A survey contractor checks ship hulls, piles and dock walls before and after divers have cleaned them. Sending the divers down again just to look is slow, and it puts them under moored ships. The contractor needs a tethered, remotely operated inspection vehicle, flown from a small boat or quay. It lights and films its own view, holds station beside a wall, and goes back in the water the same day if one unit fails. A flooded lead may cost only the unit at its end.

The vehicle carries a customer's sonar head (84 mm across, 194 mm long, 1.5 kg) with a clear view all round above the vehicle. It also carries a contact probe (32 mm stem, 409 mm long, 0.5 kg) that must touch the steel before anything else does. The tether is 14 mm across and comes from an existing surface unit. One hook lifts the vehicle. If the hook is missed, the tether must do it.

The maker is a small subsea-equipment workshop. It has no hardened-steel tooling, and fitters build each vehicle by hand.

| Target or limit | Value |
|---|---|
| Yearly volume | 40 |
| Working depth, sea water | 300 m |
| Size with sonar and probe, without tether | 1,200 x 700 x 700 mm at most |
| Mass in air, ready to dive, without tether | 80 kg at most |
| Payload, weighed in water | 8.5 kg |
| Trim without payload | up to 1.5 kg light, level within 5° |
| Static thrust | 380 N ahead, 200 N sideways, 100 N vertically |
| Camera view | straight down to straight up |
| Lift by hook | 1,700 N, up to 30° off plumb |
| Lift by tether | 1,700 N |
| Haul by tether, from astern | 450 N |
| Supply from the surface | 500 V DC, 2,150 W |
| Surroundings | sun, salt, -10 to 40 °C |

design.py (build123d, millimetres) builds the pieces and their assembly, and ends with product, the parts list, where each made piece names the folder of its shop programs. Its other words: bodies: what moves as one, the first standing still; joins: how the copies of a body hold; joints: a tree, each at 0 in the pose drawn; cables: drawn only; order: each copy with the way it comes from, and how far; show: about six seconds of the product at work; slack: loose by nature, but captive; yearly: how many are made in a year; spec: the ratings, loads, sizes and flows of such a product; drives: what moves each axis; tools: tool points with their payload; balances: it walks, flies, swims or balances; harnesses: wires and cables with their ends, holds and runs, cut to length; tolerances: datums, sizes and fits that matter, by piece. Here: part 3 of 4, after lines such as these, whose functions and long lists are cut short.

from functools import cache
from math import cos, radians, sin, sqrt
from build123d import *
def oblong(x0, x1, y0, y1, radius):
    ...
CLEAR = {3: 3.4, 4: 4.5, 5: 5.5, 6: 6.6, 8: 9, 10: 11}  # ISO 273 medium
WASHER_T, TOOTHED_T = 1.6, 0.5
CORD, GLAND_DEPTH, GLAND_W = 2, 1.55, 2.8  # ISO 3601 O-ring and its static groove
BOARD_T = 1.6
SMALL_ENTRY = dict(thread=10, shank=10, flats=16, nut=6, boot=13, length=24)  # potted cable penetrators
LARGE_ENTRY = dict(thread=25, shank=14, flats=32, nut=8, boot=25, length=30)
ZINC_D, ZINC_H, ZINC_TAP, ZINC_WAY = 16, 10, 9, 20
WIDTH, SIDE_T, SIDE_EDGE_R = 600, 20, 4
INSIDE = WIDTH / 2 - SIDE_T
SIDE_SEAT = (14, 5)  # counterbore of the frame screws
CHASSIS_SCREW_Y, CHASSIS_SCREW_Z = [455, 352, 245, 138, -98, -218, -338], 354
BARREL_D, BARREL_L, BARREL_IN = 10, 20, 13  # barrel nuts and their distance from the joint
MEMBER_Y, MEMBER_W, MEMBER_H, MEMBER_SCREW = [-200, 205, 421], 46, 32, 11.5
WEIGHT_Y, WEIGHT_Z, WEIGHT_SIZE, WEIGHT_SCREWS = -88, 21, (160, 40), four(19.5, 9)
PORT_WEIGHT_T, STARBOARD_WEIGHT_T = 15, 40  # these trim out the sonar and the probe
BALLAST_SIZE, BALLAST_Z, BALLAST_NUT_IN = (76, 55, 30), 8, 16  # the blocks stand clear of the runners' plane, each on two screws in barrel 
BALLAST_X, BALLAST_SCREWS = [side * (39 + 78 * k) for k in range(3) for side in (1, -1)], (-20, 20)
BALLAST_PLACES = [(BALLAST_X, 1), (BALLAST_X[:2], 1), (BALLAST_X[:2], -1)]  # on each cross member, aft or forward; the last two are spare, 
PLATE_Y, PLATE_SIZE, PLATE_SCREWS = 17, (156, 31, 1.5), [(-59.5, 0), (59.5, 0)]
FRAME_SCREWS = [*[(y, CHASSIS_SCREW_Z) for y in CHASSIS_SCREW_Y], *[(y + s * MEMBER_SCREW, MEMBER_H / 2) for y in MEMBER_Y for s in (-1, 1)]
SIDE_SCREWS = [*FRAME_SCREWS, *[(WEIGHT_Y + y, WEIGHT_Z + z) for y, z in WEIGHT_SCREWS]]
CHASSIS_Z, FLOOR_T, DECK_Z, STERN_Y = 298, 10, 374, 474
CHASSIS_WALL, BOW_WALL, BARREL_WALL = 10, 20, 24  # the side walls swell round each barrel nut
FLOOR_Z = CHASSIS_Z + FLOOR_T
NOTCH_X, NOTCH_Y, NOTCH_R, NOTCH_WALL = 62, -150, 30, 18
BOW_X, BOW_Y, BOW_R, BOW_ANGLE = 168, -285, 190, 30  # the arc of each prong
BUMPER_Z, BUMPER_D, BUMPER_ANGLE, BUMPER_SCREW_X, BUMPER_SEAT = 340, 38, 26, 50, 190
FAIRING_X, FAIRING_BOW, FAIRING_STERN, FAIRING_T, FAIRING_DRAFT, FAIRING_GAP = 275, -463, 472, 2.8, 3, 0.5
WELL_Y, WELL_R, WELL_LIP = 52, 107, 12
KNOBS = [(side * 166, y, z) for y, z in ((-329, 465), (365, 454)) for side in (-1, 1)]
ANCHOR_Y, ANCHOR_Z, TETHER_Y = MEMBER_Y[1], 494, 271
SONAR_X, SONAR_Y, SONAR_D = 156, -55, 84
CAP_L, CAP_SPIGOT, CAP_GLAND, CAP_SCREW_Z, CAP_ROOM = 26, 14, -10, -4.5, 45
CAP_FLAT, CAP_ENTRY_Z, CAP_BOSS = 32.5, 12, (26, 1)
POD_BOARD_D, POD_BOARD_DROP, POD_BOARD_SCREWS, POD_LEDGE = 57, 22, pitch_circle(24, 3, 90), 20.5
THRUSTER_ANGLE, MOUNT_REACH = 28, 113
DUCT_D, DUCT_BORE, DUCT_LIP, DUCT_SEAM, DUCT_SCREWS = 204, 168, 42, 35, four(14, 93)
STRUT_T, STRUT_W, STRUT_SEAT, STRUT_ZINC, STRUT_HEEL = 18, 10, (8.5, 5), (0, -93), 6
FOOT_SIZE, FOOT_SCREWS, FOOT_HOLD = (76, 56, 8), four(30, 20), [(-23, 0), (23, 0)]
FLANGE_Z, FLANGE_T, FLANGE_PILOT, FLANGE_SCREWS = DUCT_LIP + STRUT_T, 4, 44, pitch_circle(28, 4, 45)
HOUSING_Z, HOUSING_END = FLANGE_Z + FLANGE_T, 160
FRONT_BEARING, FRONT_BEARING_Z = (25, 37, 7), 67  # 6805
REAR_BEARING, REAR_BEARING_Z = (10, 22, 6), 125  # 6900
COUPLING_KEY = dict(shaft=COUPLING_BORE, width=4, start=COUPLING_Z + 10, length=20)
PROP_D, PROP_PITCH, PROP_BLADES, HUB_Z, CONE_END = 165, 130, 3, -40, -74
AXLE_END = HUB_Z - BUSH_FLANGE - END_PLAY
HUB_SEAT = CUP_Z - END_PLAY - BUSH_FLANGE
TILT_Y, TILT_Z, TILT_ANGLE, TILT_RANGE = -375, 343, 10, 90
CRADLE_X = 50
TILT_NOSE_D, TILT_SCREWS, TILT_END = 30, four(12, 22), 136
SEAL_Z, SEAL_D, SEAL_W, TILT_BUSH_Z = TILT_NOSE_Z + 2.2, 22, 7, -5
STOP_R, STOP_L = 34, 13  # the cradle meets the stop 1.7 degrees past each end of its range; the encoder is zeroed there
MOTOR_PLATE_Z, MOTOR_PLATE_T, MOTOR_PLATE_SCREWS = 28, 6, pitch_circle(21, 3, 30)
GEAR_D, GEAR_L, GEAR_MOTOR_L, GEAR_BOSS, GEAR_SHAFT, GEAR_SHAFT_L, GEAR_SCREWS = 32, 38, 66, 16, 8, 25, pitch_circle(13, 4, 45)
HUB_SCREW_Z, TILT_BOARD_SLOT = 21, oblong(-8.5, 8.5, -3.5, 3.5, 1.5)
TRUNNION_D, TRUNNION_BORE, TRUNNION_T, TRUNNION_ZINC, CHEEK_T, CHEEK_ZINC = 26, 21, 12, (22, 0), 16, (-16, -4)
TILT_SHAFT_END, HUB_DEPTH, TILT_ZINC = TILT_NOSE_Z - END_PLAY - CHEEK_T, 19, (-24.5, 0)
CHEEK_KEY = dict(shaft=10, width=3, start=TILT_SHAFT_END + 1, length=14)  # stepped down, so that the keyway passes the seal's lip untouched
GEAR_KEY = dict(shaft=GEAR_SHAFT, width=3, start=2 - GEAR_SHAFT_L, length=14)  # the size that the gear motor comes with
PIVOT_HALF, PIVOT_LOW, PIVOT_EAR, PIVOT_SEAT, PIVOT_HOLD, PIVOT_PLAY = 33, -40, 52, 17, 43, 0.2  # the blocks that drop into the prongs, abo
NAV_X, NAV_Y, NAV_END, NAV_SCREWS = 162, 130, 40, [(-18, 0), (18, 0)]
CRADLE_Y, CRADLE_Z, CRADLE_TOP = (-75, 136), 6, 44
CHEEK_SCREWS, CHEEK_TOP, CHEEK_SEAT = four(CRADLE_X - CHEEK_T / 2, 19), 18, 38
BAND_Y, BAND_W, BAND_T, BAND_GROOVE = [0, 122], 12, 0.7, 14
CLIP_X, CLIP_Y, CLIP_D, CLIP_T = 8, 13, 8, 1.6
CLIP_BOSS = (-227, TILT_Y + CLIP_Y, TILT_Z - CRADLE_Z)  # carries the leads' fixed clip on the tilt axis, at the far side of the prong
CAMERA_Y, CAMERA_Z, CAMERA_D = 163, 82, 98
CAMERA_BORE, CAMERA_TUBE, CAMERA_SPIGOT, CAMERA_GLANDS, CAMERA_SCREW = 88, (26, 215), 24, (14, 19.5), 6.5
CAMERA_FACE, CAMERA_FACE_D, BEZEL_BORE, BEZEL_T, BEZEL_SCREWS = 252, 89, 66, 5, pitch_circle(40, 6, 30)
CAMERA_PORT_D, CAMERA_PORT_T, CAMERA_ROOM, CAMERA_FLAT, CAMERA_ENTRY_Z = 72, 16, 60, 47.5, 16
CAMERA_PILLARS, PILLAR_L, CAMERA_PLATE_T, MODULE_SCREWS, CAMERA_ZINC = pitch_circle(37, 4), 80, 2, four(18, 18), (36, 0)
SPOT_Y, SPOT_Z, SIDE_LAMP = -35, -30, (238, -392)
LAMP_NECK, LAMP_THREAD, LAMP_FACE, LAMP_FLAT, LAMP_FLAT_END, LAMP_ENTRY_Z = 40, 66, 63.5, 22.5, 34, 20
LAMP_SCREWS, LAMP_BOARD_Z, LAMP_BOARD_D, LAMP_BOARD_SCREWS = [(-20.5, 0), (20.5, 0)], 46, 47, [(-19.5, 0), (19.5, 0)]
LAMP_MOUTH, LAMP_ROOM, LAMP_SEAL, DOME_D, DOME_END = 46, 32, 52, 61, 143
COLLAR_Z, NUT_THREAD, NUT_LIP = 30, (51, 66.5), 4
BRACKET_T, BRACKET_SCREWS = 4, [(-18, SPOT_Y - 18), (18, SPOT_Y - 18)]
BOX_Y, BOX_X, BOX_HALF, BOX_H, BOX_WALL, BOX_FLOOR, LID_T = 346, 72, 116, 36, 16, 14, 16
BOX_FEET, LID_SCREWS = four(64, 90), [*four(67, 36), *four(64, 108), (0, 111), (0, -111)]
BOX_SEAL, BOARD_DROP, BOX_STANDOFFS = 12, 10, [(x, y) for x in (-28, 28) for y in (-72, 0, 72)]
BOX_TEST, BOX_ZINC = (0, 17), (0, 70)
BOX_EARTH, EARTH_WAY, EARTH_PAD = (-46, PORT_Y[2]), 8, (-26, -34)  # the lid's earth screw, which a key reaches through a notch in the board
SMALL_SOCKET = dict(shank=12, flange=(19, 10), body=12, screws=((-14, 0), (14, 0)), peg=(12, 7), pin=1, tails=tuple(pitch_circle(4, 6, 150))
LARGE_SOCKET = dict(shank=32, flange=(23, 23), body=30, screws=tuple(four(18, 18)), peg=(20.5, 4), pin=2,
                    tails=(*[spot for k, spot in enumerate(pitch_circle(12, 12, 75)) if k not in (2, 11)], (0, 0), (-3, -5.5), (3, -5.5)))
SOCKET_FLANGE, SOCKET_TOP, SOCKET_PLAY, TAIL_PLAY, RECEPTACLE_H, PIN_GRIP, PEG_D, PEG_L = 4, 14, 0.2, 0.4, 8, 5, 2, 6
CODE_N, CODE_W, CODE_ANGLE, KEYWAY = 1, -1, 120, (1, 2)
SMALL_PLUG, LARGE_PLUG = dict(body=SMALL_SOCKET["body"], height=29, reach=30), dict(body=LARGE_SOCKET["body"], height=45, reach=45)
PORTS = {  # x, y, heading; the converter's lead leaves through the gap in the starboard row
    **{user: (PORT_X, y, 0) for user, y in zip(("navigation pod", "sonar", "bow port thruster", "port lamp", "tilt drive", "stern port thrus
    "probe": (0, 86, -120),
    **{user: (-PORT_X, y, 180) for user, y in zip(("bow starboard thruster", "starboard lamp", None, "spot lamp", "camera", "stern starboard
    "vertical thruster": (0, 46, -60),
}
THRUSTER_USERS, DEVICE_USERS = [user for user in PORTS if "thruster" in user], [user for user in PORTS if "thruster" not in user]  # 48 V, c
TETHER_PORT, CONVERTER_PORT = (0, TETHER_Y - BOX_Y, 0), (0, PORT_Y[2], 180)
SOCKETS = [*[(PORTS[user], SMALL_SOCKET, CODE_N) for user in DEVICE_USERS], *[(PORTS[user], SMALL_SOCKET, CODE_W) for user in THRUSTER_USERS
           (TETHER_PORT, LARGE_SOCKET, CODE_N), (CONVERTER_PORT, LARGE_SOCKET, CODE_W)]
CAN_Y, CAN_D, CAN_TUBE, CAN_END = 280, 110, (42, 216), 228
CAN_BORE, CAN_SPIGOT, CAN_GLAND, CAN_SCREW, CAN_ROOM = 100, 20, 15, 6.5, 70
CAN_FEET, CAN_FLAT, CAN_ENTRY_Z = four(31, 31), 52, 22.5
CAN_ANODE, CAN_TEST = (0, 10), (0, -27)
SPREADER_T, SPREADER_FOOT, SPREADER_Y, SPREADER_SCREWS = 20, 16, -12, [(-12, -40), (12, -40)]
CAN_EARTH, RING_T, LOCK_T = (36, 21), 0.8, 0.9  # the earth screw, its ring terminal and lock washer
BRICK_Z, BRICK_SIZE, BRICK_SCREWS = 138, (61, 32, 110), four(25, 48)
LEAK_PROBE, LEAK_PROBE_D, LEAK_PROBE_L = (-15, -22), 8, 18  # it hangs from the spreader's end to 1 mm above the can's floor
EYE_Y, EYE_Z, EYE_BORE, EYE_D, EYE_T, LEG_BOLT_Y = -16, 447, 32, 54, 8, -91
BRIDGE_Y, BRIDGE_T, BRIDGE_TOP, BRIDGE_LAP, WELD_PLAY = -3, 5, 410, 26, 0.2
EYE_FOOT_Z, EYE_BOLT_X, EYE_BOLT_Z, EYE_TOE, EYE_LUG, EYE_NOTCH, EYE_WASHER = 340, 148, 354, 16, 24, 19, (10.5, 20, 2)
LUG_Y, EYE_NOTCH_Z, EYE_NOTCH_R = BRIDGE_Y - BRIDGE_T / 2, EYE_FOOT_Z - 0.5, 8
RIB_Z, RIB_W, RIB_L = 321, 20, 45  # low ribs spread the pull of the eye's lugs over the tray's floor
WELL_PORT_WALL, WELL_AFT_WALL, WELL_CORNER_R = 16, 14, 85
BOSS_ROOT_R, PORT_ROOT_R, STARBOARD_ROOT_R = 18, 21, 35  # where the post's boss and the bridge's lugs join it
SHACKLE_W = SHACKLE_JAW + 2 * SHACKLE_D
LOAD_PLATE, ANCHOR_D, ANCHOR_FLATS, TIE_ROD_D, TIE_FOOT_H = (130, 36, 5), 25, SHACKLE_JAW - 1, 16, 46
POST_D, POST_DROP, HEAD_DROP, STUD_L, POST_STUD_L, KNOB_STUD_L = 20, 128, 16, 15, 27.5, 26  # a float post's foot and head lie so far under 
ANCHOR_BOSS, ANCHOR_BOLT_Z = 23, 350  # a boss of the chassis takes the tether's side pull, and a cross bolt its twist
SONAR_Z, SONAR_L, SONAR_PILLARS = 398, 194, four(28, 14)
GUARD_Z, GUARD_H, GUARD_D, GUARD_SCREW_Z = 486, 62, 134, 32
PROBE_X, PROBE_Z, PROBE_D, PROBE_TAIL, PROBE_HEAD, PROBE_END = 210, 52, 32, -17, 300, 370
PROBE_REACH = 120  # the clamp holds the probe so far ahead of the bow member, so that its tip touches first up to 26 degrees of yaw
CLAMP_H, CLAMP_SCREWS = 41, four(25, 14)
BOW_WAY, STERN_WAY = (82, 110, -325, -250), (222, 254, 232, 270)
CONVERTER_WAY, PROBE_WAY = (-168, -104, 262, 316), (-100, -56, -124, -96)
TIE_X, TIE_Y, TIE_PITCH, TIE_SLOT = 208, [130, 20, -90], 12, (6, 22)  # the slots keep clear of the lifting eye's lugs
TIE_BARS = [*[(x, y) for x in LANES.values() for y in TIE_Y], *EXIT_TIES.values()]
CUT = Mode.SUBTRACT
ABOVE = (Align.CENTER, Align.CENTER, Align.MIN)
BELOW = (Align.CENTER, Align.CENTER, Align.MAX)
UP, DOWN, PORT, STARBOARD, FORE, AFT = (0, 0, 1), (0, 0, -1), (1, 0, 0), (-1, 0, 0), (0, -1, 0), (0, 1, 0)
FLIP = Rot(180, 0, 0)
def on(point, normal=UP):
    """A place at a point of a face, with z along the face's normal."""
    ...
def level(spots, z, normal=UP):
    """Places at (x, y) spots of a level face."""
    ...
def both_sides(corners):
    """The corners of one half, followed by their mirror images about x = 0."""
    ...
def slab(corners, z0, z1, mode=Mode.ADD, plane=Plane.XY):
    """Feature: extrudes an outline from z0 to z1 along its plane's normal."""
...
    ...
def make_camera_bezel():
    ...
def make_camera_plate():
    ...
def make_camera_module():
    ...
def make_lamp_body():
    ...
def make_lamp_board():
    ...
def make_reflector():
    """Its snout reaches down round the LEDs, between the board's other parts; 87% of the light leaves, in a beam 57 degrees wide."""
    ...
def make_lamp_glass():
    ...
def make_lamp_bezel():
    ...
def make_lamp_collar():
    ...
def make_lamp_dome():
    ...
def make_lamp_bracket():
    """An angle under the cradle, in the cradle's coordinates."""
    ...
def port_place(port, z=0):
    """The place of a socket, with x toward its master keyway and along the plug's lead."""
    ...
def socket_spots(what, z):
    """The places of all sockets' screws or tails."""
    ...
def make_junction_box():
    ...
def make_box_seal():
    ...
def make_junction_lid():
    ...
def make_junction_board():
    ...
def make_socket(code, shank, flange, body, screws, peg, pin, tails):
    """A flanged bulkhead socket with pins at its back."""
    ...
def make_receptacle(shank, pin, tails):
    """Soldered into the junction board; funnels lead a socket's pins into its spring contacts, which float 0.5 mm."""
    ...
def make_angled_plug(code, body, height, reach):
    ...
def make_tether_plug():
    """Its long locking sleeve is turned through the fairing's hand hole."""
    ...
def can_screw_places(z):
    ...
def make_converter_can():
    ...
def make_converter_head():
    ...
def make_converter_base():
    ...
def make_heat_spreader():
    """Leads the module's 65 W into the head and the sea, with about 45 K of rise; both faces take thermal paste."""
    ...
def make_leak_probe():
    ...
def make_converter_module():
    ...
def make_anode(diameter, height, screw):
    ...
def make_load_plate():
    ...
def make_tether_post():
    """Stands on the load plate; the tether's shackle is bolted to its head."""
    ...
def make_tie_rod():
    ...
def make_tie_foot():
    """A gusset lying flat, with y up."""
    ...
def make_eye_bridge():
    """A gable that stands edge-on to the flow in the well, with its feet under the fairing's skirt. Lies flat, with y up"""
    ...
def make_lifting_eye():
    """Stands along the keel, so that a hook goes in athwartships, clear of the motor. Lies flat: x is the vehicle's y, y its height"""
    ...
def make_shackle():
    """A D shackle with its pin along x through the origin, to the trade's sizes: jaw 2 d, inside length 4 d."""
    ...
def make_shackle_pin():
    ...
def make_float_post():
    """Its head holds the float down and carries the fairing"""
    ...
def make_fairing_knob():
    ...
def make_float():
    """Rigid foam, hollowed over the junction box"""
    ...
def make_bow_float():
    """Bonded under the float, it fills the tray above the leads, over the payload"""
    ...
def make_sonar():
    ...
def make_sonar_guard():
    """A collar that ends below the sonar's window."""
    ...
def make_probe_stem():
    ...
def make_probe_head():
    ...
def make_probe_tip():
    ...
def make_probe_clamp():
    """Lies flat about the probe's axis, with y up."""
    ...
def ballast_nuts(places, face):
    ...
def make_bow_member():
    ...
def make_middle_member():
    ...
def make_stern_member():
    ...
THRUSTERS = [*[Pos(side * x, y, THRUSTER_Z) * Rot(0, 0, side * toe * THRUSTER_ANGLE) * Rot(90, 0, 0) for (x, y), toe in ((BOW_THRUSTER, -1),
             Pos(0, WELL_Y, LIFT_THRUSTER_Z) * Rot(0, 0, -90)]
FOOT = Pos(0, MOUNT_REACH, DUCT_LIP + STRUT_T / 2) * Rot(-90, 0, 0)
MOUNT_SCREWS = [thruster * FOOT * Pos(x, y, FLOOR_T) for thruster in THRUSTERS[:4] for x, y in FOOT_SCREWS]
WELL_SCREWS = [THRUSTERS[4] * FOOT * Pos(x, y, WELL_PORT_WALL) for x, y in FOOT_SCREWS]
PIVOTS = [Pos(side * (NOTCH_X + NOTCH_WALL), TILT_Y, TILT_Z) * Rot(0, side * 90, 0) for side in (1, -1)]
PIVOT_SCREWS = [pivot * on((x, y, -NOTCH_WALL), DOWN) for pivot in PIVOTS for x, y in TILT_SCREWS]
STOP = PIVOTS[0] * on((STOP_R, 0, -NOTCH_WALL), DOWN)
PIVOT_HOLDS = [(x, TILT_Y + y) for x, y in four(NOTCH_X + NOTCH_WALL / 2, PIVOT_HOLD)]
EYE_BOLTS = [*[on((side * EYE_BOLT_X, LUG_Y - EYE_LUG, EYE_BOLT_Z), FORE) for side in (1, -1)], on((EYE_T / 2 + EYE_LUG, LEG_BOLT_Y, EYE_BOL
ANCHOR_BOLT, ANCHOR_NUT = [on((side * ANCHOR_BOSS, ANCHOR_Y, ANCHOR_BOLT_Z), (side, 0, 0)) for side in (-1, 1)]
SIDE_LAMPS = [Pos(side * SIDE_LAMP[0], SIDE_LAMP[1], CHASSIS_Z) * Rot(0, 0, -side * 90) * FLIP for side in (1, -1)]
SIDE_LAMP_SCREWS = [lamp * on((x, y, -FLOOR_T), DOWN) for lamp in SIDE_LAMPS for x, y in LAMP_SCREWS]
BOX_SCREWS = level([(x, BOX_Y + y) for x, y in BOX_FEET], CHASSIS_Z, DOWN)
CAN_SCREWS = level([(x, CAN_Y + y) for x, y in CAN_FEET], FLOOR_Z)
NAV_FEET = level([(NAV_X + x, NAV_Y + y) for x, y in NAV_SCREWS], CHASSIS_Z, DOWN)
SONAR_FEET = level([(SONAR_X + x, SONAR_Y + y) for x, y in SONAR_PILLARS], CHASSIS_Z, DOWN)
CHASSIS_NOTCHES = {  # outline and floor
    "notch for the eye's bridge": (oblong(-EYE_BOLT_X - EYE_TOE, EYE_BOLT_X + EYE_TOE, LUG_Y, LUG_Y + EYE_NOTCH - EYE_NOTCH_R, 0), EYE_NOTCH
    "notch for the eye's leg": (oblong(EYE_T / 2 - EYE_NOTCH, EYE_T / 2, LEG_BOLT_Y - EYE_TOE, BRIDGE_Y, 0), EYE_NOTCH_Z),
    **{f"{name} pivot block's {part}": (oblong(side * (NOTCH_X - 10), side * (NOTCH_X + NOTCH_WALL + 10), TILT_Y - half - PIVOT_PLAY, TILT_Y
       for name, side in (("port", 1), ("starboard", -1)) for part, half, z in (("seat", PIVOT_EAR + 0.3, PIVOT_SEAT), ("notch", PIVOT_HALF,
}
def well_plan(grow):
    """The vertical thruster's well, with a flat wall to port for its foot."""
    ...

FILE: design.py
def make_chassis():
    """A tray with two prongs."""
    front, toe, leg, notch_wall = LUG_Y - EYE_LUG, EYE_BOLT_X + EYE_TOE, EYE_T / 2 + EYE_LUG, NOTCH_Y + CHASSIS_WALL
    wall, port_wall, aft_wall = MOUNT_REACH + FLOOR_T, MOUNT_REACH + WELL_PORT_WALL, WELL_Y + MOUNT_REACH + WELL_AFT_WALL
    with BuildPart() as chassis:
        slab(chassis_plan(), CHASSIS_Z, DECK_Z)
        fillet(chassis.faces().sort_by(Axis.Z)[0].edges(), SIDE_EDGE_R)
        slab(tray_plan(), FLOOR_Z, DECK_Z, CUT)
        slab(well_plan(FLOOR_T), FLOOR_Z, DECK_Z)
        slab([(0, LUG_Y), (port_wall, LUG_Y), (port_wall, aft_wall, WELL_CORNER_R), (-wall, aft_wall, wall - 5), (-wall, WELL_Y)], FLOOR_Z, DECK_Z)
        slab(both_sides([(ANCHOR_BOSS, WELL_Y), (ANCHOR_BOSS, ANCHOR_Y + ANCHOR_BOSS, 12)]), FLOOR_Z, DECK_Z)
        slab(oblong(-toe, toe, front, LUG_Y, 3), FLOOR_Z, DECK_Z)
        slab(oblong(EYE_T / 2, leg, LEG_BOLT_Y - EYE_TOE, LUG_Y, 3), FLOOR_Z, DECK_Z)
        for roots, radius in (([*both_sides([(MOUNT_REACH, front)]), (EYE_T / 2, WELL_Y - wall), (leg, WELL_Y - wall)], 10),
                              (both_sides([(ANCHOR_BOSS, aft_wall)]), BOSS_ROOT_R), ([(port_wall, LUG_Y)], PORT_ROOT_R), ([(-MOUNT_REACH, LUG_Y)], STARBOARD_ROOT_R)):
            fillet([chassis.edges().filter_by(Axis.Z).sort_by_distance((x, y, TILT_Z))[0] for x, y in roots], radius)
        slab(both_sides([(toe - RIB_W, front, 10), (toe - RIB_W, front - RIB_L, 9), (toe, front - RIB_L, 9), (toe, front + EYE_LUG / 2)]), FLOOR_Z, RIB_Z)  # ribs ahead of the bridge's lugs
        slab(both_sides([(leg + 12, NOTCH_Y + CHASSIS_WALL / 2), (leg + 12, notch_wall), (leg, notch_wall, 10), (leg, front)]), FLOOR_Z, RIB_Z)  # rib from the leg's lug to the camera notch
        fillet(chassis.edges().filter_by(Axis.Z).sort_by_distance((-leg, WELL_Y - wall, FLOOR_Z))[0], 10)
        for x, y, z in KNOBS:
            with Locations((x, y, FLOOR_Z)):
                Cylinder(12, z - POST_DROP - FLOOR_Z, align=ABOVE)
        with Locations(CLIP_BOSS):
            Cylinder(8, CLIP_BOSS[2] - FLOOR_Z, align=BELOW)
        holes([on(CLIP_BOSS)], 4, 14)
        slab(well_plan(0), CHASSIS_Z, DECK_Z, CUT)
        for notch, z in CHASSIS_NOTCHES.values():
            slab(notch, z, DECK_Z, CUT)
        slab([(BRIDGE_Y, EYE_NOTCH_Z), (LUG_Y + EYE_NOTCH, EYE_NOTCH_Z, EYE_NOTCH_R), (LUG_Y + EYE_NOTCH, DECK_Z), (BRIDGE_Y, DECK_Z)], -toe, toe, CUT, Plane.YZ)  # the bridge's notch ends in a round
        for x0, x1, y0, y1 in [*[(s * w[0], s * w[1], *w[2:]) for w in (BOW_WAY, STERN_WAY) for s in (1, -1)], CONVERTER_WAY, PROBE_WAY]:
            slab(oblong(x0, x1, y0, y1, 10), CHASSIS_Z, FLOOR_Z, CUT)
        with BuildSketch(Plane.XY.offset(CHASSIS_Z)):  # drain slots, with a tie bar between each pair
            with Locations(*sorted({(x + s * TIE_PITCH / 2, y) for x, y in TIE_BARS for s in (1, -1)})):
                SlotOverall(TIE_SLOT[1], TIE_SLOT[0], rotation=90)
        extrude(amount=FLOOR_T, mode=CUT)
        holes(level(PIVOT_HOLDS, TILT_Z + PIVOT_SEAT), 5, 21)
        holes(EYE_BOLTS, CLEAR[10], EYE_LUG)
        holes([on((INSIDE, screw.position.Y, screw.position.Z), PORT) for screw in WELL_SCREWS], 13, CHASSIS_WALL)  # a driver reaches the vertical thruster's screws through these
        holes(level([*both_sides([SIDE_LAMP]), (NAV_X, NAV_Y), (BOX_ZINC[0], BOX_Y + BOX_ZINC[1])], FLOOR_Z), ZINC_WAY, FLOOR_T)
        holes([*MOUNT_SCREWS, *BOX_SCREWS, *NAV_FEET, *SONAR_FEET], CLEAR[6], FLOOR_T)
        holes(WELL_SCREWS, CLEAR[6], WELL_PORT_WALL)
        holes(CAN_SCREWS, CLEAR[6], FLOOR_T, sunk_for=6)
        holes(SIDE_LAMP_SCREWS, CLEAR[4], FLOOR_T, sunk_for=4)
        holes(level([(0, ANCHOR_Y)], DECK_Z), ANCHOR_D, DECK_Z - CHASSIS_Z)
        holes([ANCHOR_BOLT], CLEAR[6], 2 * ANCHOR_BOSS)
        for x, y, z in KNOBS:
            holes([on((x, y, z - POST_DROP))], 12, z - POST_DROP - CHASSIS_Z)
        holes(level([(s * (INSIDE - BARREL_IN), y) for s in (1, -1) for y in CHASSIS_SCREW_Y], DECK_Z), BARREL_D + 0.2, DECK_Z - CHASSIS_SCREW_Z + BARREL_L / 2)
        holes([on((s * INSIDE, y, CHASSIS_SCREW_Z), (s, 0, 0)) for s in (1, -1) for y in CHASSIS_SCREW_Y], CLEAR[6], BARREL_WALL - 3)
        holes([on((s * BOW_X + t * BUMPER_SCREW_X, BOW_Y - BOW_R, BUMPER_Z), FORE) for s in (1, -1) for t in (1, -1)], 5, 30)
    return chassis.part


# ---------------------------------------------------------------- where the units stand
SIDES = [Location(Plane((side * INSIDE, 0, 0), (0, side, 0), (side, 0, 0))) for side in (1, -1)]
SIDE_SEATS, FRAME_SEATS, WEIGHT_SEATS = [[on((side * (WIDTH / 2 - SIDE_SEAT[1]), y, z), (side, 0, 0)) for side in (1, -1) for y, z in spots]
                                         for spots in (SIDE_SCREWS, FRAME_SCREWS, SIDE_SCREWS[len(FRAME_SCREWS):])]
PLATES = [frame * Pos(side * PLATE_Y, CHASSIS_SCREW_Z, SIDE_T) for frame, side in zip(SIDES, (1, -1))]
BUMPERS = [Pos(side * BOW_X, BOW_Y, BUMPER_Z) for side in (1, -1)]
FLOOR_SCREWS = [*MOUNT_SCREWS, *BOX_SCREWS, *SONAR_FEET, *NAV_FEET]
NAV = Pos(NAV_X, NAV_Y, FLOOR_Z)
CAPS = [*[thruster * Pos(0, 0, HOUSING_END) for thruster in THRUSTERS], PIVOTS[0] * Pos(0, 0, TILT_END), NAV * Pos(0, 0, NAV_END)]
POD_BOARDS = [cap * Pos(0, 0, -POD_BOARD_DROP) for cap in CAPS]
BARRIER_SEATS = [thruster * Pos(x, y, DUCT_LIP + STRUT_SEAT[1]) * FLIP for thruster in THRUSTERS for x, y in FLANGE_SCREWS]
TILT = Pos(0, TILT_Y, TILT_Z) * Rot(TILT_ANGLE, 0, 0)
TILT_SHAFT = PIVOTS[0] * Rot(0, 0, TILT_ANGLE)
DRIVE_CHEEK = TILT * Location(Plane.YZ.offset(CRADLE_X - CHEEK_T))
GEAR_FACE = Pos(0, 0, MOTOR_PLATE_Z + MOTOR_PLATE_T)
CAMERA = TILT * Pos(0, CAMERA_Y, CAMERA_Z) * Rot(90, 0, 0)
CAMERA_PLATE = CAMERA * Pos(0, 0, CAMERA_TUBE[0] + CAMERA_SPIGOT + PILLAR_L)
LAMPS = [*SIDE_LAMPS, TILT * Pos(0, SPOT_Y, SPOT_Z) * Rot(90, 0, 180)]
BOX = Pos(0, BOX_Y, FLOOR_Z)
LID_TOP = BOX * Pos(0, 0, BOX_H + LID_T)
PLUGS = {user: LID_TOP * port_place(port) for user, port in PORTS.items()}
TETHER_PLUG, CONVERTER_PLUG = LID_TOP * port_place(TETHER_PORT), LID_TOP * port_place(CONVERTER_PORT)
RECEPTACLES = [BOX * port_place(port, BOX_H - BOARD_DROP) for port, *_ in SOCKETS]
CAN = Pos(0, CAN_Y, CHASSIS_Z) * FLIP
CAN_ENTRY = CAN * on((-CAN_FLAT, 0, CAN_ENTRY_Z), STARBOARD)
ENTRIES = [*[cap * Pos(0, CAP_FLAT, CAP_ENTRY_Z) * Rot(-90, 0, 0) for cap in CAPS], *[lamp * Pos(0, LAMP_FLAT, LAMP_ENTRY_Z) * Rot(-90, 0, 0) for lamp in LAMPS],
           CAMERA * Pos(0, -CAMERA_FLAT, CAMERA_ENTRY_Z) * Rot(90, 0, 0)]
CAN_PROBE = CAN * Pos(*LEAK_PROBE, BRICK_Z + BRICK_SIZE[2] / 2)
EARTHS = [CAN * Pos(*CAN_EARTH, CAN_TUBE[0] + CAN_SPIGOT), BOX * Pos(*BOX_EARTH, BOX_H) * FLIP]
SONAR = Pos(SONAR_X, SONAR_Y, SONAR_Z)
PROBE = Pos(PROBE_X, MEMBER_Y[0] - PROBE_REACH, PROBE_Z) * Rot(90, 0, 0)
SHACKLE = Pos(0, ANCHOR_Y, ANCHOR_Z) * Rot(62, 0, 0)
EYE_NUTS = [bolt * Pos(0, 0, -EYE_LUG - plate) * FLIP for bolt, plate in zip(EYE_BOLTS, (BRIDGE_T, BRIDGE_T, EYE_T))]
BALLAST = [Pos(x, MEMBER_Y[0] + MEMBER_W / 2, BALLAST_Z) for x in BALLAST_X]
BALLAST_SEATS = [block * on((x, BALLAST_SIZE[1], MEMBER_H / 2 - BALLAST_Z), AFT) for block in BALLAST for x in BALLAST_SCREWS]
ZINCS = [*[thruster * Pos(*STRUT_ZINC, FLANGE_Z) for thruster in THRUSTERS],
         *[place * FLIP for place in (PIVOTS[0] * Pos(*TILT_ZINC), NAV, *LAMPS, CAMERA * Pos(*CAMERA_ZINC), BOX * Pos(*BOX_ZINC), DRIVE_CHEEK * Pos(*CHEEK_ZINC))],
         PIVOTS[1] * Pos(*TRUNNION_ZINC, TRUNNION_T)]
TEST_PLUGS = [*[cap * Pos(0, 0, CAP_L) for cap in CAPS[:6]], CAMERA * FLIP, LID_TOP * Pos(*BOX_TEST), CAN * Pos(*CAN_TEST, CAN_END)]
ON_WASHER = Pos(0, 0, WASHER_T)
RIGHT_HANDED = [0, 3, 4]  # the thrusters with a right-handed propeller

if __name__ == "__main__":
    assembly = Compound(children=[
        Location() * make_chassis(),  # Chassis-1
        SIDES[0] * make_port_frame(),  # Port frame-1
        SIDES[1] * make_starboard_frame(),  # Starboard frame-1
        Pos(0, MEMBER_Y[0]) * make_bow_member(),  # Bow member-1
        Pos(0, MEMBER_Y[1]) * make_middle_member(),  # Middle member-1
        Pos(0, MEMBER_Y[2]) * make_stern_member(),  # Stern member-1
        *[Pos(side * (INSIDE - BARREL_IN), y, z) * make_barrel_nut() for y, z in FRAME_SCREWS for side in (1, -1)],  # Barrel nut
        *[seat * make_ring(6.4, 12, WASHER_T) for seat in SIDE_SEATS],  # Frame washer
        *[seat * ON_WASHER * make_button_screw(6, 35) for seat in FRAME_SEATS],  # Frame screw, thread lock
        *[seat * ON_WASHER * make_button_screw(6, 25) for seat in WEIGHT_SEATS],  # Weight screw, thread lock
        SIDES[0] * Pos(WEIGHT_Y, WEIGHT_Z) * make_trim_weight(PORT_WEIGHT_T),  # Port weight-1
        SIDES[1] * Pos(-WEIGHT_Y, WEIGHT_Z) * make_trim_weight(STARBOARD_WEIGHT_T),  # Starboard weight-1
        *[seat * make_ballast_block() for seat in BALLAST],  # Ballast block
        *[Pos(x, middle + y, MEMBER_H / 2) * Rot(0, 0, 90) * make_barrel_nut() for middle, row in zip(MEMBER_Y, BALLAST_PLACES) for x, y in ballast_nuts(*row)],  # Ballast barrel nut
        *[seat * make_ring(6.1, 11.8, WASHER_T) for seat in BALLAST_SEATS],  # Ballast lock washer
        *[seat * ON_WASHER * make_cap_screw(6, 80) for seat in BALLAST_SEATS],  # Ballast screw
        *[plate * make_name_plate() for plate in PLATES],  # Name plate
        *[plate * Pos(x, y, PLATE_SIZE[2]) * make_button_screw(4, 12) for plate in PLATES for x, y in PLATE_SCREWS],  # Name plate screw
        *[place * make_bumper() for place in BUMPERS],  # Bumper
        *[place * make_bumper_insert() for place in BUMPERS],  # Bumper insert
        *[place * on((side * BUMPER_SCREW_X, -BUMPER_SEAT, 0), FORE) * make_button_screw(5, 25) for place in BUMPERS for side in (1, -1)],  # Bumper screw
        Location() * make_float(),  # Float-1
        Location() * make_bow_float(),  # Bow float-1
        *[Pos(x, y, z - POST_DROP) * make_float_post() for x, y, z in KNOBS],  # Float post
        Location() * make_fairing(),  # Fairing-1
        *[Pos(*knob) * make_fairing_knob() for knob in KNOBS],  # Fairing knob
        Pos(0, ANCHOR_Y, CHASSIS_Z - LOAD_PLATE[2]) * make_load_plate(),  # Load plate-1
        Pos(0, ANCHOR_Y, CHASSIS_Z) * make_tether_post(),  # Tether post-1
        *[seat * make_ring(6.4, 12, WASHER_T) for seat in (ANCHOR_BOLT, ANCHOR_NUT)],  # Post washer
        ANCHOR_BOLT * ON_WASHER * make_cap_screw(6, 60),  # Post bolt-1
        ANCHOR_NUT * ON_WASHER * make_lock_nut(6),  # Post lock nut-1
        Pos(0, ANCHOR_Y, MEMBER_H + TIE_FOOT_H) * make_tie_rod(),  # Tie rod-1
        Pos(0, ANCHOR_Y, MEMBER_H) * Rot(90, 0, 0) * make_tie_foot(),  # Tie foot-1
        Pos(0, ANCHOR_Y, 11) * FLIP * make_ring(8.4, 16, WASHER_T),  # Tie washer-1
        Pos(0, ANCHOR_Y, 11) * FLIP * ON_WASHER * make_cap_screw(8, 80),  # Tie screw, thread lock-1
        Location(Plane.YZ.offset(-EYE_T / 2)) * make_lifting_eye(),  # Lifting eye-1
        Pos(0, BRIDGE_Y + BRIDGE_T / 2) * Rot(90, 0, 0) * make_eye_bridge(),  # Eye bridge-1

        *[seat * make_ring(*EYE_WASHER) for seat in EYE_BOLTS],  # Lug washer
        *[seat * Pos(0, 0, EYE_WASHER[2]) * make_cap_screw(10, 50) for seat in EYE_BOLTS],  # Lug bolt
        *[seat * make_lock_nut(10) for seat in EYE_NUTS],  # Lug lock nut
        SHACKLE * make_shackle(),  # Shackle-1
        SHACKLE * on((SHACKLE_W / 2, 0, 0), PORT) * make_shackle_pin(),  # Shackle pin-1
        SHACKLE * on((-SHACKLE_W / 2, 0, 0), STARBOARD) * make_lock_nut(8),  # Shackle lock nut-1
        *[t * make_duct() for t in THRUSTERS],  # Duct
        *[t * make_strut() for t in THRUSTERS],  # Strut
        *[t * FOOT * make_thruster_mount() for t in THRUSTERS],  # Thruster mount
        *[t * FOOT * Pos(x, y) * make_sunk_screw(6, 20) for t in THRUSTERS for x, y in FOOT_HOLD],  # Strut screw, thread lock
        *[t * Pos(x, y, FLANGE_Z - STRUT_SEAT[1]) * make_cap_screw(4, 25) for t in THRUSTERS for x, y in DUCT_SCREWS],  # Duct screw
        *[seat * make_ring(4.3, 8, TOOTHED_T) for seat in BARRIER_SEATS],  # Barrier toothed washer
        *[seat * Pos(0, 0, TOOTHED_T) * make_cap_screw(4, 25) for seat in BARRIER_SEATS],  # Barrier screw, thread lock
        *[t * make_motor_housing() for t in THRUSTERS],  # Motor housing
        *[t * make_barrier() for t in THRUSTERS],  # Barrier
        *[t * Pos(0, 0, HOUSING_Z + 5) * make_o_ring(40.5) for t in THRUSTERS],  # Barrier O-ring
        *[t * make_stator_stack() for t in THRUSTERS],  # Motor stator
        *[t * make_stator_windings() for t in THRUSTERS],  # Motor windings
        *[t * make_motor_rotor() for t in THRUSTERS],  # Motor rotor
        *[t * make_motor_shaft() for t in THRUSTERS],  # Motor shaft
        *[t * make_key(**COUPLING_KEY) for t in THRUSTERS],  # Shaft key
        *[t * Pos(0, 0, FRONT_BEARING_Z) * make_bearing_ring(*FRONT_BEARING, True) for t in THRUSTERS],  # Front bearing inner ring
        *[t * Pos(0, 0, FRONT_BEARING_Z) * make_bearing_ring(*FRONT_BEARING, False) for t in THRUSTERS],  # Front bearing outer ring
        *[t * Pos(0, 0, REAR_BEARING_Z) * make_bearing_ring(*REAR_BEARING, True) for t in THRUSTERS],  # Rear bearing inner ring
        *[t * Pos(0, 0, REAR_BEARING_Z) * make_bearing_ring(*REAR_BEARING, False) for t in THRUSTERS],  # Rear bearing outer ring
        *[t * Pos(0, 0, REAR_BEARING_Z + REAR_BEARING[2]) * make_wave_washer() for t in THRUSTERS],  # Wave washer
        *[t * make_bearing_plate() for t in THRUSTERS],  # Bearing plate
        *[t * make_coupling_inner() for t in THRUSTERS],  # Coupling inner ring
        *[t * make_coupling_outer() for t in THRUSTERS],  # Coupling outer ring
        *[t * make_right_propeller() for k, t in enumerate(THRUSTERS) if k in RIGHT_HANDED],  # Right propeller
        *[t * make_left_propeller() for k, t in enumerate(THRUSTERS) if k not in RIGHT_HANDED],  # Left propeller
        *[t * seat * make_bush() for t in THRUSTERS for seat in (Pos(0, 0, HUB_SEAT), Pos(0, 0, HUB_Z) * FLIP)],  # Hub bush
        *[t * Pos(0, 0, z - WASHER_T) * make_ring(6.4, 20, WASHER_T) for t in THRUSTERS for z in (AXLE_END, CONE_END)],  # Thrust washer
        *[t * make_tail_cone() for t in THRUSTERS],  # Tail cone
        *[t * Pos(0, 0, CONE_END) * FLIP * ON_WASHER * make_button_screw(6, 45) for t in THRUSTERS],  # Cone screw, thread lock
        *[seat * make_ring(6.4, 12, WASHER_T) for seat in (*FLOOR_SCREWS, *WELL_SCREWS)],  # Floor washer
        *[seat * ON_WASHER * make_button_screw(6, 20) for seat in FLOOR_SCREWS],  # Floor screw, thread lock
        *[seat * ON_WASHER * make_button_screw(6, 25) for seat in WELL_SCREWS],  # Well screw, thread lock
        *[cap * make_end_cap() for cap in CAPS],  # End cap
        *[cap * Pos(0, 0, CAP_GLAND) * make_o_ring(58.5) for cap in CAPS],  # Cap O-ring
        *[cap * seat * make_sunk_screw(3, 8) for cap in CAPS for seat in cap_screw_places()],  # Cap screw, thread lock
        *[seat * make_test_plug() for seat in TEST_PLUGS],  # Test plug
        *[seat * make_anode(ZINC_D, ZINC_H, 4) for seat in ZINCS],  # Housing anode
        *[seat * Pos(0, 0, ZINC_H) * make_button_screw(4, 16) for seat in ZINCS],  # Housing anode screw
        *[seat * make_penetrator(**SMALL_ENTRY) for seat in ENTRIES],  # Penetrator
        *[seat * make_thruster_board() for seat in POD_BOARDS[:5]],  # Thruster board
        POD_BOARDS[5] * make_tilt_board(),  # Tilt board-1
        POD_BOARDS[6] * make_pod_board(),  # Navigation board-1
        *[seat * Pos(x, y, BOARD_T) * make_button_screw(3, 6) for seat in POD_BOARDS for x, y in POD_BOARD_SCREWS],  # Pod board screw, thread lock
        NAV * make_navigation_housing(),  # Navigation housing-1
        CAPS[6] * Pos(0, 0, CAP_L) * make_depth_sensor(),  # Depth sensor-1
        PIVOTS[0] * make_tilt_housing(),  # Tilt housing-1
        PIVOTS[0] * Pos(0, 0, TILT_BUSH_Z) * make_bush(),  # Tilt bush-1
        PIVOTS[0] * make_shaft_seal(),  # Shaft seal-1
        PIVOTS[0] * make_motor_plate(),  # Motor plate-1
        *[PIVOTS[0] * GEAR_FACE * Pos(x, y) * make_button_screw(4, 12) for x, y in MOTOR_PLATE_SCREWS],  # Motor plate screw, thread lock
        PIVOTS[0] * Pos(0, 0, MOTOR_PLATE_Z - WASHER_T) * make_ring(8.4, 16, WASHER_T),  # Tilt thrust washer-1
        STOP * make_ring(6.4, 10, STOP_L),  # Stop sleeve-1
        STOP * Pos(0, 0, STOP_L) * make_cap_screw(6, 30),  # Tilt stop screw-1
        PIVOTS[0] * GEAR_FACE * make_gear_motor(),  # Tilt gear motor-1
        *[PIVOTS[0] * Pos(x, y, MOTOR_PLATE_Z) * FLIP * make_sunk_screw(3, 12) for x, y in GEAR_SCREWS],  # Gear motor screw, thread lock
        *[PIVOTS[0] * GEAR_FACE * Pos(x, y) * make_standoff(3, PILLAR_L) for x, y in POD_BOARD_SCREWS],  # Tilt standoff
        TILT_SHAFT * GEAR_FACE * make_gear_motor_shaft(),  # Tilt gear motor shaft-1
        TILT_SHAFT * make_tilt_shaft(),  # Tilt shaft-1
        TILT_SHAFT * GEAR_FACE * make_key(**GEAR_KEY),  # Gear motor key-1
        TILT_SHAFT * make_key(**CHEEK_KEY),  # Cheek key-1
        TILT_SHAFT * on((0, GEAR_SHAFT / 2 + 5, HUB_SCREW_Z), AFT) * make_set_screw(4, 5),  # Hub set screw, thread lock-1
        PIVOTS[1] * make_trunnion(),  # Trunnion-1
        *[Pos(x, TILT_Y, TILT_Z) * Location(Plane.YZ) * make_pivot_block() for x in (NOTCH_X, -NOTCH_X - NOTCH_WALL)],  # Pivot block
        *[seat * make_cap_screw(5, 30) for seat in PIVOT_SCREWS],  # Prong screw, thread lock
        *[Pos(x, y, DECK_Z - 5.5) * make_cap_screw(5, 25) for x, y in PIVOT_HOLDS],  # Pivot block screw
        DRIVE_CHEEK * make_drive_cheek(),  # Drive cheek-1
        TILT * Location(Plane.YZ.offset(-CRADLE_X)) * make_idler_cheek(),  # Idler cheek-1
        TILT * Pos(CRADLE_X - CHEEK_T / 2, 0, -18.2) * FLIP * make_set_screw(6, 12),  # Cheek set screw, thread lock-1
        TILT * make_cradle(),  # Cradle-1
        *[TILT * Pos(x, y, CHEEK_SEAT) * make_cap_screw(5, 30) for x, y in CHEEK_SCREWS],  # Cheek screw
        *[TILT * Pos(0, y) * Rot(90, 0, 0) * make_band() for y in BAND_Y],  # Band clamp
        TILT * Pos(CLIP_X, 0, CRADLE_Z) * make_cable_clip(),  # Cable clip-1
        Pos(*CLIP_BOSS) * Rot(0, 180, 0) * Pos(0, -CLIP_Y) * make_cable_clip(),  # Cable clip-2
        Pos(*CLIP_BOSS) * Pos(0, 0, CLIP_T) * make_button_screw(4, 12),  # Clip screw-1
        TILT * make_lamp_bracket(),  # Lamp bracket-1
        *[TILT * Pos(x, y, CRADLE_Z - t) * FLIP * make_button_screw(4, 12) for x, y, t in [*[(*spot, BRACKET_T) for spot in BRACKET_SCREWS], (CLIP_X, CLIP_Y, CLIP_T)]],  # Cradle screw
        CAMERA * make_camera_tube(),  # Camera tube-1
        CAMERA * make_camera_cap(),  # Camera cap-1
        CAMERA * make_camera_nose(),  # Camera nose-1
        CAMERA * make_camera_window(),  # Camera window-1
        CAMERA * make_camera_bezel(),  # Camera bezel-1
        *[CAMERA * Pos(0, 0, end + way * z) * make_o_ring(84.5) for end, way in zip(CAMERA_TUBE, (1, -1)) for z in CAMERA_GLANDS],  # Camera O-ring
        CAMERA * Pos(0, 0, CAMERA_FACE - CAMERA_PORT_T + 5) * make_o_ring(68.5),  # Window O-ring-1
        *[CAMERA * seat * make_sunk_screw(4, 12) for end, way in zip(CAMERA_TUBE, (1, -1)) for seat in camera_screw_places(end + way * CAMERA_SCREW)],  # Camera screw
        *[CAMERA * Pos(x, y, CAMERA_FACE + BEZEL_T) * make_sunk_screw(3, 12) for x, y in BEZEL_SCREWS],  # Bezel screw
        *[CAMERA_PLATE * Pos(x, y, -PILLAR_L) * make_standoff(3, PILLAR_L) for x, y in CAMERA_PILLARS],  # Camera standoff
        CAMERA_PLATE * make_camera_plate(),  # Camera plate-1
        CAMERA_PLATE * Pos(0, 0, CAMERA_PLATE_T) * make_camera_module(),  # Camera module-1
        *[CAMERA_PLATE * Pos(x, y) * FLIP * make_button_screw(3, 6) for x, y in MODULE_SCREWS],  # Module screw
        *[CAMERA_PLATE * Pos(x, y, CAMERA_PLATE_T) * make_button_screw(3, 6) for x, y in CAMERA_PILLARS],  # Camera plate screw
        *[lamp * make_lamp_body() for lamp in LAMPS],  # Lamp body
        *[lamp * Pos(0, 0, LAMP_BOARD_Z) * make_lamp_board() for lamp in LAMPS],  # Lamp board
        *[lamp * Pos(x, y, LAMP_BOARD_Z + BOARD_T) * make_button_screw(3, 6) for lamp in LAMPS for x, y in LAMP_BOARD_SCREWS],  # Lamp board screw
        *[lamp * Pos(0, 0, LAMP_FACE - GLAND_DEPTH / 2) * make_o_ring(LAMP_SEAL) for lamp in LAMPS],  # Lamp O-ring
        *[lamp * make_lamp_dome() for lamp in SIDE_LAMPS],  # Lamp dome
        *[lamp * make_lamp_collar() for lamp in SIDE_LAMPS],  # Lamp collar
        *[seat * make_sunk_screw(4, 20) for seat in SIDE_LAMP_SCREWS],  # Side lamp screw, thread lock
        LAMPS[2] * make_reflector(),  # Reflector-1
        LAMPS[2] * make_lamp_glass(),  # Lamp glass-1
        LAMPS[2] * make_lamp_bezel(),  # Lamp bezel-1
        *[LAMPS[2] * Pos(x, y, -BRACKET_T) * FLIP * make_button_screw(4, 12) for x, y in LAMP_SCREWS],  # Spot lamp screw, thread lock
        BOX * make_junction_box(),  # Junction box-1
        BOX * Pos(0, 0, BOX_H - GLAND_DEPTH / 2) * make_box_seal(),  # Box O-ring-1
        BOX * Pos(0, 0, BOX_H) * make_junction_lid(),  # Junction lid-1
        *[LID_TOP * Pos(x, y) * make_ring(4.3, 8, TOOTHED_T) for x, y in LID_SCREWS],  # Lid toothed washer
        *[LID_TOP * Pos(x, y, TOOTHED_T) * make_cap_screw(4, 25) for x, y in LID_SCREWS],  # Lid screw
        BOX * Pos(0, 0, BOX_H - BOARD_DROP - BOARD_T) * make_junction_board(),  # Junction board-1
        *[BOX * Pos(x, y, BOX_H) * FLIP * make_standoff(3, BOARD_DROP) for x, y in BOX_STANDOFFS],  # Box standoff
        *[BOX * Pos(x, y, BOX_H - BOARD_DROP - BOARD_T) * FLIP * make_button_screw(3, 6) for x, y in BOX_STANDOFFS],  # Box board screw
        *[seat * make_receptacle(SMALL_SOCKET["shank"], SMALL_SOCKET["pin"], SMALL_SOCKET["tails"]) for seat in RECEPTACLES[:-2]],  # Port receptacle
        *[seat * make_receptacle(LARGE_SOCKET["shank"], LARGE_SOCKET["pin"], LARGE_SOCKET["tails"]) for seat in RECEPTACLES[-2:]],  # Power receptacle
        *[PLUGS[user] * make_socket(CODE_N, **SMALL_SOCKET) for user in DEVICE_USERS],  # Device socket
        *[PLUGS[user] * make_socket(CODE_W, **SMALL_SOCKET) for user in THRUSTER_USERS],  # Thruster socket
        TETHER_PLUG * make_socket(CODE_N, **LARGE_SOCKET),  # Tether socket-1
        CONVERTER_PLUG * make_socket(CODE_W, **LARGE_SOCKET),  # Power socket-1
        *[LID_TOP * seat * make_button_screw(4, 12) for seat in socket_spots("screws", SOCKET_FLANGE)],  # Socket screw, thread lock
        *[PLUGS[user] * make_angled_plug(CODE_N, **SMALL_PLUG) for user in DEVICE_USERS],  # Device plug
        *[PLUGS[user] * make_angled_plug(CODE_W, **SMALL_PLUG) for user in THRUSTER_USERS],  # Thruster plug
        CONVERTER_PLUG * make_angled_plug(CODE_W, **LARGE_PLUG),  # Converter plug-1
        TETHER_PLUG * make_tether_plug(),  # Tether plug-1
        CAN * make_converter_head(),  # Converter head-1
        CAN * make_converter_can(),  # Converter can-1
        CAN * make_converter_base(),  # Converter base-1
        *[CAN * Pos(0, 0, end + way * CAN_GLAND) * make_o_ring(96.5) for end, way in zip(CAN_TUBE, (1, -1))],  # Can O-ring
        *[CAN * seat * make_sunk_screw(4, 12) for end, way in zip(CAN_TUBE, (1, -1)) for seat in can_screw_places(end + way * CAN_SCREW)],  # Can screw
        CAN * make_heat_spreader(),  # Heat spreader-1
        CAN * make_converter_module(),  # Converter module-1
        CAN_PROBE * make_leak_probe(),  # Leak probe-1
        *[CAN * on((x, SPREADER_Y - SPREADER_T, BRICK_Z + z), FORE) * make_cap_screw(4, 30) for x, z in BRICK_SCREWS],  # Converter module screw
        *[CAN * Pos(x, y, CAN_TUBE[0] + CAN_SPIGOT + SPREADER_FOOT) * make_cap_screw(4, 25) for x, y in SPREADER_SCREWS],  # Spreader screw
        *[seat * Pos(0, 0, RING_T) * make_ring(4.1, 7.6, LOCK_T) for seat in EARTHS],  # Earth lock washer
        *[seat * Pos(0, 0, RING_T + LOCK_T) * make_button_screw(4, 8) for seat in EARTHS],  # Earth screw
        CAN_ENTRY * make_penetrator(**LARGE_ENTRY),  # Power penetrator-1
        *[seat * make_sunk_screw(6, 20) for seat in CAN_SCREWS],  # Converter screw, thread lock
        CAN * Pos(*CAN_ANODE, CAN_END) * make_anode(50, 12, 6),  # Anode-1
        CAN * Pos(*CAN_ANODE, CAN_END + 12) * make_button_screw(6, 20),  # Anode screw-1
        SONAR * make_sonar(),  # Sonar-1
        *[SONAR * Pos(x, y) * FLIP * make_standoff(6, SONAR_Z - FLOOR_Z) for x, y in SONAR_PILLARS],  # Sonar standoff
        Pos(SONAR_X, SONAR_Y, GUARD_Z) * make_sonar_guard(),  # Sonar guard-1
        on((SONAR_X, SONAR_Y - SONAR_D / 2 - 20, GUARD_Z + GUARD_SCREW_Z), FORE) * make_set_screw(10, 20),  # Guard set screw-1
        PROBE * make_probe_clamp(),  # Probe clamp-1
        *[PROBE * on((x, MEMBER_H - PROBE_Z + CLAMP_H - 22, z - PROBE_REACH), AFT) * make_cap_screw(5, 30) for x, z in CLAMP_SCREWS],  # Probe clamp screw
        PROBE * on((-PROBE_D / 2 - 12, 0, 0), STARBOARD) * make_set_screw(6, 12),  # Probe set screw-1
        PROBE * make_probe_stem(),  # Probe stem-1
        PROBE * make_probe_head(),  # Probe head-1
        PROBE * make_probe_tip(),  # Probe tip-1
    ])


# ---------------------------------------------------------------- parts list
ALUMINIUM, STAINLESS, ACETAL = "aluminium 6061-T6", "stainless steel 316", "acetal (POM)"
BLACK, GREY, BRIGHT, STEEL, WHITE = "#17181b anodised", "#55585f anodised", "aluminium", "stainless steel", "#eceae4 plastic"
MOTOR = "frameless brushless motor 60 x 36, bore 33, 48 V, 300 W, 1.8 N m, Hall sensors as encoder"
COUPLING = "neodymium magnet coupling 52 x 40, 4 N m, encapsulated"
GEAR_MOTOR = "planetary gear motor 32 mm, 24 V, 721:1, 6 rpm, 4 N m, encoder"
PROBE_NAME = "cathodic protection contact probe, Ag/AgCl"
PITCH = {3: 0.5, 4: 0.7, 5: 0.8, 6: 1, 8: 1.25, 10: 1.5, 12: 1.75}
AXES = ["bow port propeller", "bow starboard propeller", "stern port propeller", "stern starboard propeller", "vertical propeller"]


def made(material, finish, *names, **more):
    return {name: {"folder": name.lower().replace(" ", "_"), "material": material, "finish": finish, **more} for name in names}


def bought(kind, *names, material=STAINLESS, finish=STEEL, **more):
    return {name: {"bought": kind, "material": material, "finish": finish, **more} for name in names}


def male(d, z0, z1, pitch=None):
    return {"male": True, "d": d, "pitch": pitch or PITCH[d], "from": [0, 0, z0], "to": [0, 0, z1]}


def female(d, start, end, pitch=None):
    return {"male": False, "d": d, "pitch": pitch or PITCH[d], "from": list(start), "to": list(end)}


def tapped(d, spots, z0, z1, pitch=None):
    return [female(d, (x, y, z0), (x, y, z1), pitch) for x, y in spots]


def standoff_threads(d, length):
    return [male(d, 0, -2 * d), *tapped(d, [(0, 0)], length, length - min(length - 1, 3 * d))]


NITRILE = dict(material="rubber NBR", finish="black rubber")
MOULDED = dict(material="glass-filled epoxy and polyurethane", finish="black plastic")
FLOAT_POST_H, TIE_ROD_H = POST_DROP - FAIRING_T, CHASSIS_Z + STUD_L - MEMBER_H - TIE_FOOT_H
pieces = {
    **made("PP", "#c8201e plastic", "Chassis", "Pivot block"),  # all polypropylene is UV-stabilised copolymer
    **made("PP", WHITE, "Port frame", "Starboard frame", "Bow member", "Middle member", "Stern member", "Cradle"),
    **made("PP", "#eee9d2 plastic", "Sonar guard"),
    **made("PP", "#1d1e23 plastic", "Duct", "Probe clamp"),
    **made("ASA", "#f4dc1e plastic", "Fairing"),
    **made("foam", "#5a1c14 plastic", "Float", "Bow float"),
    **made("rubber EPDM", "#4a4452 rubber", "Bumper"),
    **made("rubber EPDM", "#9c3a58 rubber", "Bumper insert"),
    **made(ACETAL, "#1d1e23 plastic", "Tie foot", "Idler cheek"),
    **made(ACETAL, WHITE, "Tail cone"),
    **made(ACETAL, WHITE, "Float post", threads=[male(12, -3.5, -POST_STUD_L), *tapped(10, [(0, 0)], FLOAT_POST_H, FLOAT_POST_H - 26)]),
    **made("PA12", "#6e1620 plastic", "Right propeller", "Left propeller"),
    **made(ALUMINIUM, BLACK, "Strut", "Thruster mount", "Motor housing", "End cap", "Tilt housing", "Navigation housing", "Trunnion", "Drive cheek", "Junction box", "Junction lid",
           "Converter head", "Converter can", "Converter base", "Camera bezel"),
    **made(ALUMINIUM, GREY, "Camera tube", "Camera cap", "Camera nose"),
    **made(ALUMINIUM, BRIGHT, "Bearing plate", "Motor plate", "Reflector", "Heat spreader"),
    **made(ALUMINIUM, BRIGHT, "Lamp body", threads=[male(LAMP_THREAD, 50, LAMP_FACE, 1.5)]),
    **made(ALUMINIUM, BRIGHT, "Lamp bezel", threads=tapped(LAMP_THREAD, [(0, 0)], *NUT_THREAD, 1.5)),
    **made(ALUMINIUM, BLACK, "Lamp collar", threads=tapped(LAMP_THREAD, [(0, 0)], *NUT_THREAD, 1.5)),
    **made("aluminium 5052-H32", BRIGHT, "Camera plate"),
    **made("titanium grade 2", "titanium", "Barrier"),
    **made(STAINLESS, STEEL, "Motor shaft", "Tilt shaft", "Port weight", "Starboard weight", "Ballast block", "Name plate", "Load plate", "Lifting eye", "Eye bridge", "Lamp bracket"),
    **made(STAINLESS, STEEL, "Fairing knob", threads=[male(10, -3, -KNOB_STUD_L)]),
    **made(STAINLESS, STEEL, "Tether post", threads=tapped(10, [(0, 0)], 0, 20)),
    **made(STAINLESS, STEEL, "Tie rod", threads=[male(10, TIE_ROD_H, TIE_ROD_H - 17.5), *tapped(8, [(0, 0)], 0, 14)]),
    **made("acrylic", "clear", "Camera window"),
    **made("acrylic", "#e4e4ea plastic", "Lamp dome"),
    **made("FR4", "green", "Thruster board", "Tilt board", "Navigation board", "Junction board"),
    **made("FR4", "white", "Lamp board"),
    **bought("ISO7380 M3x6", "Pod board screw, thread lock", "Lamp board screw", "Box board screw", "Module screw", "Camera plate screw"),
    **bought("ISO7380 M4x12", "Name plate screw", "Cradle screw", "Clip screw", "Socket screw, thread lock", "Spot lamp screw, thread lock", "Motor plate screw, thread lock"),
    **bought("ISO7380 M4x8", "Earth screw"),
    **bought("ISO7380 M4x16", "Housing anode screw"),
    **bought("ISO7380 M5x25", "Bumper screw"),
    **bought("ISO7380 M6x20", "Floor screw, thread lock", "Anode screw"),
    **bought("ISO7380 M6x35", "Frame screw, thread lock"),
    **bought("ISO7380 M6x45", "Cone screw, thread lock"),
    **bought("ISO7380 M6x25", "Weight screw, thread lock", "Well screw, thread lock"),
    **bought("ISO4762 M4x25", "Duct screw", "Barrier screw, thread lock", "Lid screw", "Spreader screw"),
    **bought("ISO4762 M4x30", "Converter module screw"),
    **bought("ISO4762 M5x30", "Prong screw, thread lock", "Cheek screw", "Probe clamp screw"),
    **bought("ISO4762 M5x25", "Pivot block screw"),
    **bought("ISO4762 M6x30", "Tilt stop screw"),
    **bought("ISO4762 M6x60", "Post bolt"),
    **bought("ISO4762 M6x80", "Ballast screw"),
    **bought("ISO4762 M10x50", "Lug bolt"),
    **bought("ISO4762 M8x80", "Tie screw, thread lock"),
    **bought("ISO10642 M3x8", "Cap screw, thread lock"),
    **bought("ISO10642 M3x12", "Gear motor screw, thread lock", "Bezel screw"),
    **bought("ISO10642 M4x12", "Camera screw", "Can screw"),
    **bought("ISO10642 M4x20", "Side lamp screw, thread lock"),
    **bought("ISO10642 M6x20", "Strut screw, thread lock", "Converter screw, thread lock"),
    **bought("ISO4026 M4x5", "Hub set screw, thread lock"),
    **bought("ISO4026 M6x12", "Cheek set screw, thread lock", "Probe set screw"),
    **bought("ISO4026 M10x20", "Guard set screw", finish="blackened steel"),
    **bought("ISO7040 M6", "Post lock nut"),
    **bought("ISO7040 M8", "Shackle lock nut"),
    **bought("ISO7040 M10", "Lug lock nut"),
    **bought("ISO7089 M6", "Frame washer", "Floor washer", "Post washer"),
    **bought("ISO7089 M8", "Tie washer"),
    **bought("ISO7089 M10", "Lug washer"),
    **bought("serrated lock washer DIN 6798 A M4, A4", "Lid toothed washer", "Barrier toothed washer"),  # bites through the anodising; drawn without its teeth
    **bought("spring lock washer DIN 127 B M4, A4", "Earth lock washer"),  # drawn pressed flat, without its split
    **bought("spring lock washer DIN 127 B M6, A4", "Ballast lock washer"),  # likewise
    **bought("penny washer M6 x 20, A4", "Thrust washer"),
    **bought("wave washer 17 x 21.7 x 0.3 for a ball bearing, free height 2.8, 48 N at 1.6", "Wave washer", material="spring steel", flexible=True),
    **bought("ptfe washer M8, 8.4 x 16 x 1.6", "Tilt thrust washer", material="PTFE", finish="white plastic", grams=0.5),
    **bought("round spacer M6 x 13, bore 6.4, outside 10, A4", "Stop sleeve"),
    **bought("cross dowel barrel nut M6, 10 x 20, slotted, A4", "Barrel nut", "Ballast barrel nut", threads=[female(6, (-5, 0, 0), (5, 0, 0))]),
    **bought("hexagon standoff M3 x 80, male-female", "Tilt standoff", "Camera standoff", threads=standoff_threads(3, PILLAR_L)),
    **bought("hexagon standoff M3 x 10, male-female", "Box standoff", threads=standoff_threads(3, BOARD_DROP)),
    **bought("hexagon standoff M6 x 90, male-female, A4", "Sonar standoff", threads=standoff_threads(6, SONAR_Z - FLOOR_Z)),
    **bought("parallel key DIN 6885 A 4 x 4 x 20", "Shaft key"),
    **bought("parallel key DIN 6885 A 3 x 3 x 14", "Gear motor key", "Cheek key"),
    # Bearings are drawn without cages and shields
    **bought("ball bearing 6805-2Z C3", "Front bearing inner ring", "Front bearing outer ring", material="bearing steel 100Cr6"),
    **bought("ball bearing 6900-2Z C3", "Rear bearing inner ring", "Rear bearing outer ring", material="bearing steel 100Cr6"),
    **bought("flanged plain bush 12 x 14 x 15, flange 20, plastic, for use under water", "Hub bush", "Tilt bush", material="filled PPS", finish="dark grey plastic", grams=1.2),
    **bought("ORING 40.5x2", "Barrier O-ring", **NITRILE),
    **bought("ORING 52x2", "Lamp O-ring", **NITRILE),
    **bought("ORING 58.5x2", "Cap O-ring", **NITRILE),
    **bought("ORING 68.5x2", "Window O-ring", **NITRILE),
    **bought("ORING 84.5x2", "Camera O-ring", **NITRILE),
    **bought("ORING 96.5x2", "Can O-ring", **NITRILE),
    **bought("O-ring 198 x 2, NBR", "Box O-ring", **NITRILE),
    **bought("pressure shaft seal 12 x 22 x 7, NBR, 50 bar", "Shaft seal", **NITRILE),
    **bought(MOTOR, "Motor stator", material="laminated silicon steel", finish="steel", grams=345),
    **bought(MOTOR, "Motor windings", material="copper, potted", finish="copper", grams=55),
    **bought(MOTOR, "Motor rotor", material="steel ring with neodymium magnets", finish="nickel", grams=150),
    **bought(COUPLING, "Coupling inner ring", "Coupling outer ring", material="steel ring with neodymium magnets", grams=245),
    **bought(GEAR_MOTOR, "Tilt gear motor", material="steel and zinc", finish="steel", grams=260, threads=tapped(3, GEAR_SCREWS, 0, 7)),
    **bought(GEAR_MOTOR, "Tilt gear motor shaft", material="stainless steel 420", grams=10),
    # Plugs, penetrators, sockets and the depth sensor are drawn without the face O-ring that they come with
    **bought("screw plug M10 with O-ring, A4", "Test plug", threads=[male(10, 0, -7)]),
    **bought("potted cable penetrator M10 with O-ring, 100 bar", "Penetrator", material="anodised aluminium", finish="black plastic", grams=14, threads=[male(10, 0, -10)]),
    **bought("potted cable penetrator M25 x 1.5 with O-ring, 100 bar, 600 V", "Power penetrator", material="anodised aluminium", finish="black plastic", grams=65, threads=[male(LARGE_ENTRY["thread"], 0, -LARGE_ENTRY["shank"], 1.5)]),
    **bought("subsea flanged bulkhead socket with O-ring, 6 contacts, 300 V 10 A, coding N", "Device socket", grams=34),
    **bought("subsea flanged bulkhead socket with O-ring, 6 contacts, 300 V 10 A, coding W", "Thruster socket", grams=34),
    **bought("subsea flanged bulkhead socket with O-ring, 12 contacts and earth, 600 V 25 A, coding N", "Tether socket", grams=140),
    **bought("subsea flanged bulkhead socket with O-ring, 12 contacts and earth, 600 V 25 A, coding W", "Power socket", grams=140),
    **bought("floating board receptacle for 6 pins of 1 mm, 10 A", "Port receptacle", material="PBT-GF30 V0", finish="black plastic", grams=2),
    **bought("floating board receptacle for 13 pins of 2 mm, 600 V 25 A", "Power receptacle", material="PBT-GF30 V0", finish="black plastic", grams=13),
    **bought("subsea angled plug with fluted locking sleeve, 6 contacts, coding N", "Device plug", grams=18, **MOULDED),
    **bought("subsea angled plug with fluted locking sleeve, 6 contacts, coding W", "Thruster plug", grams=18, **MOULDED),
    **bought("subsea angled plug with fluted locking sleeve, 12 contacts and earth, 600 V, coding W", "Converter plug", grams=100, **MOULDED),
    **bought("subsea straight plug with fluted locking sleeve, 12 contacts and earth, 600 V, coding N", "Tether plug", grams=130, **MOULDED),
    **bought("depth sensor 0 to 40 bar, M10 with O-ring, I2C, 3.3 V", "Depth sensor", grams=18, threads=[male(10, 0, -8)]),
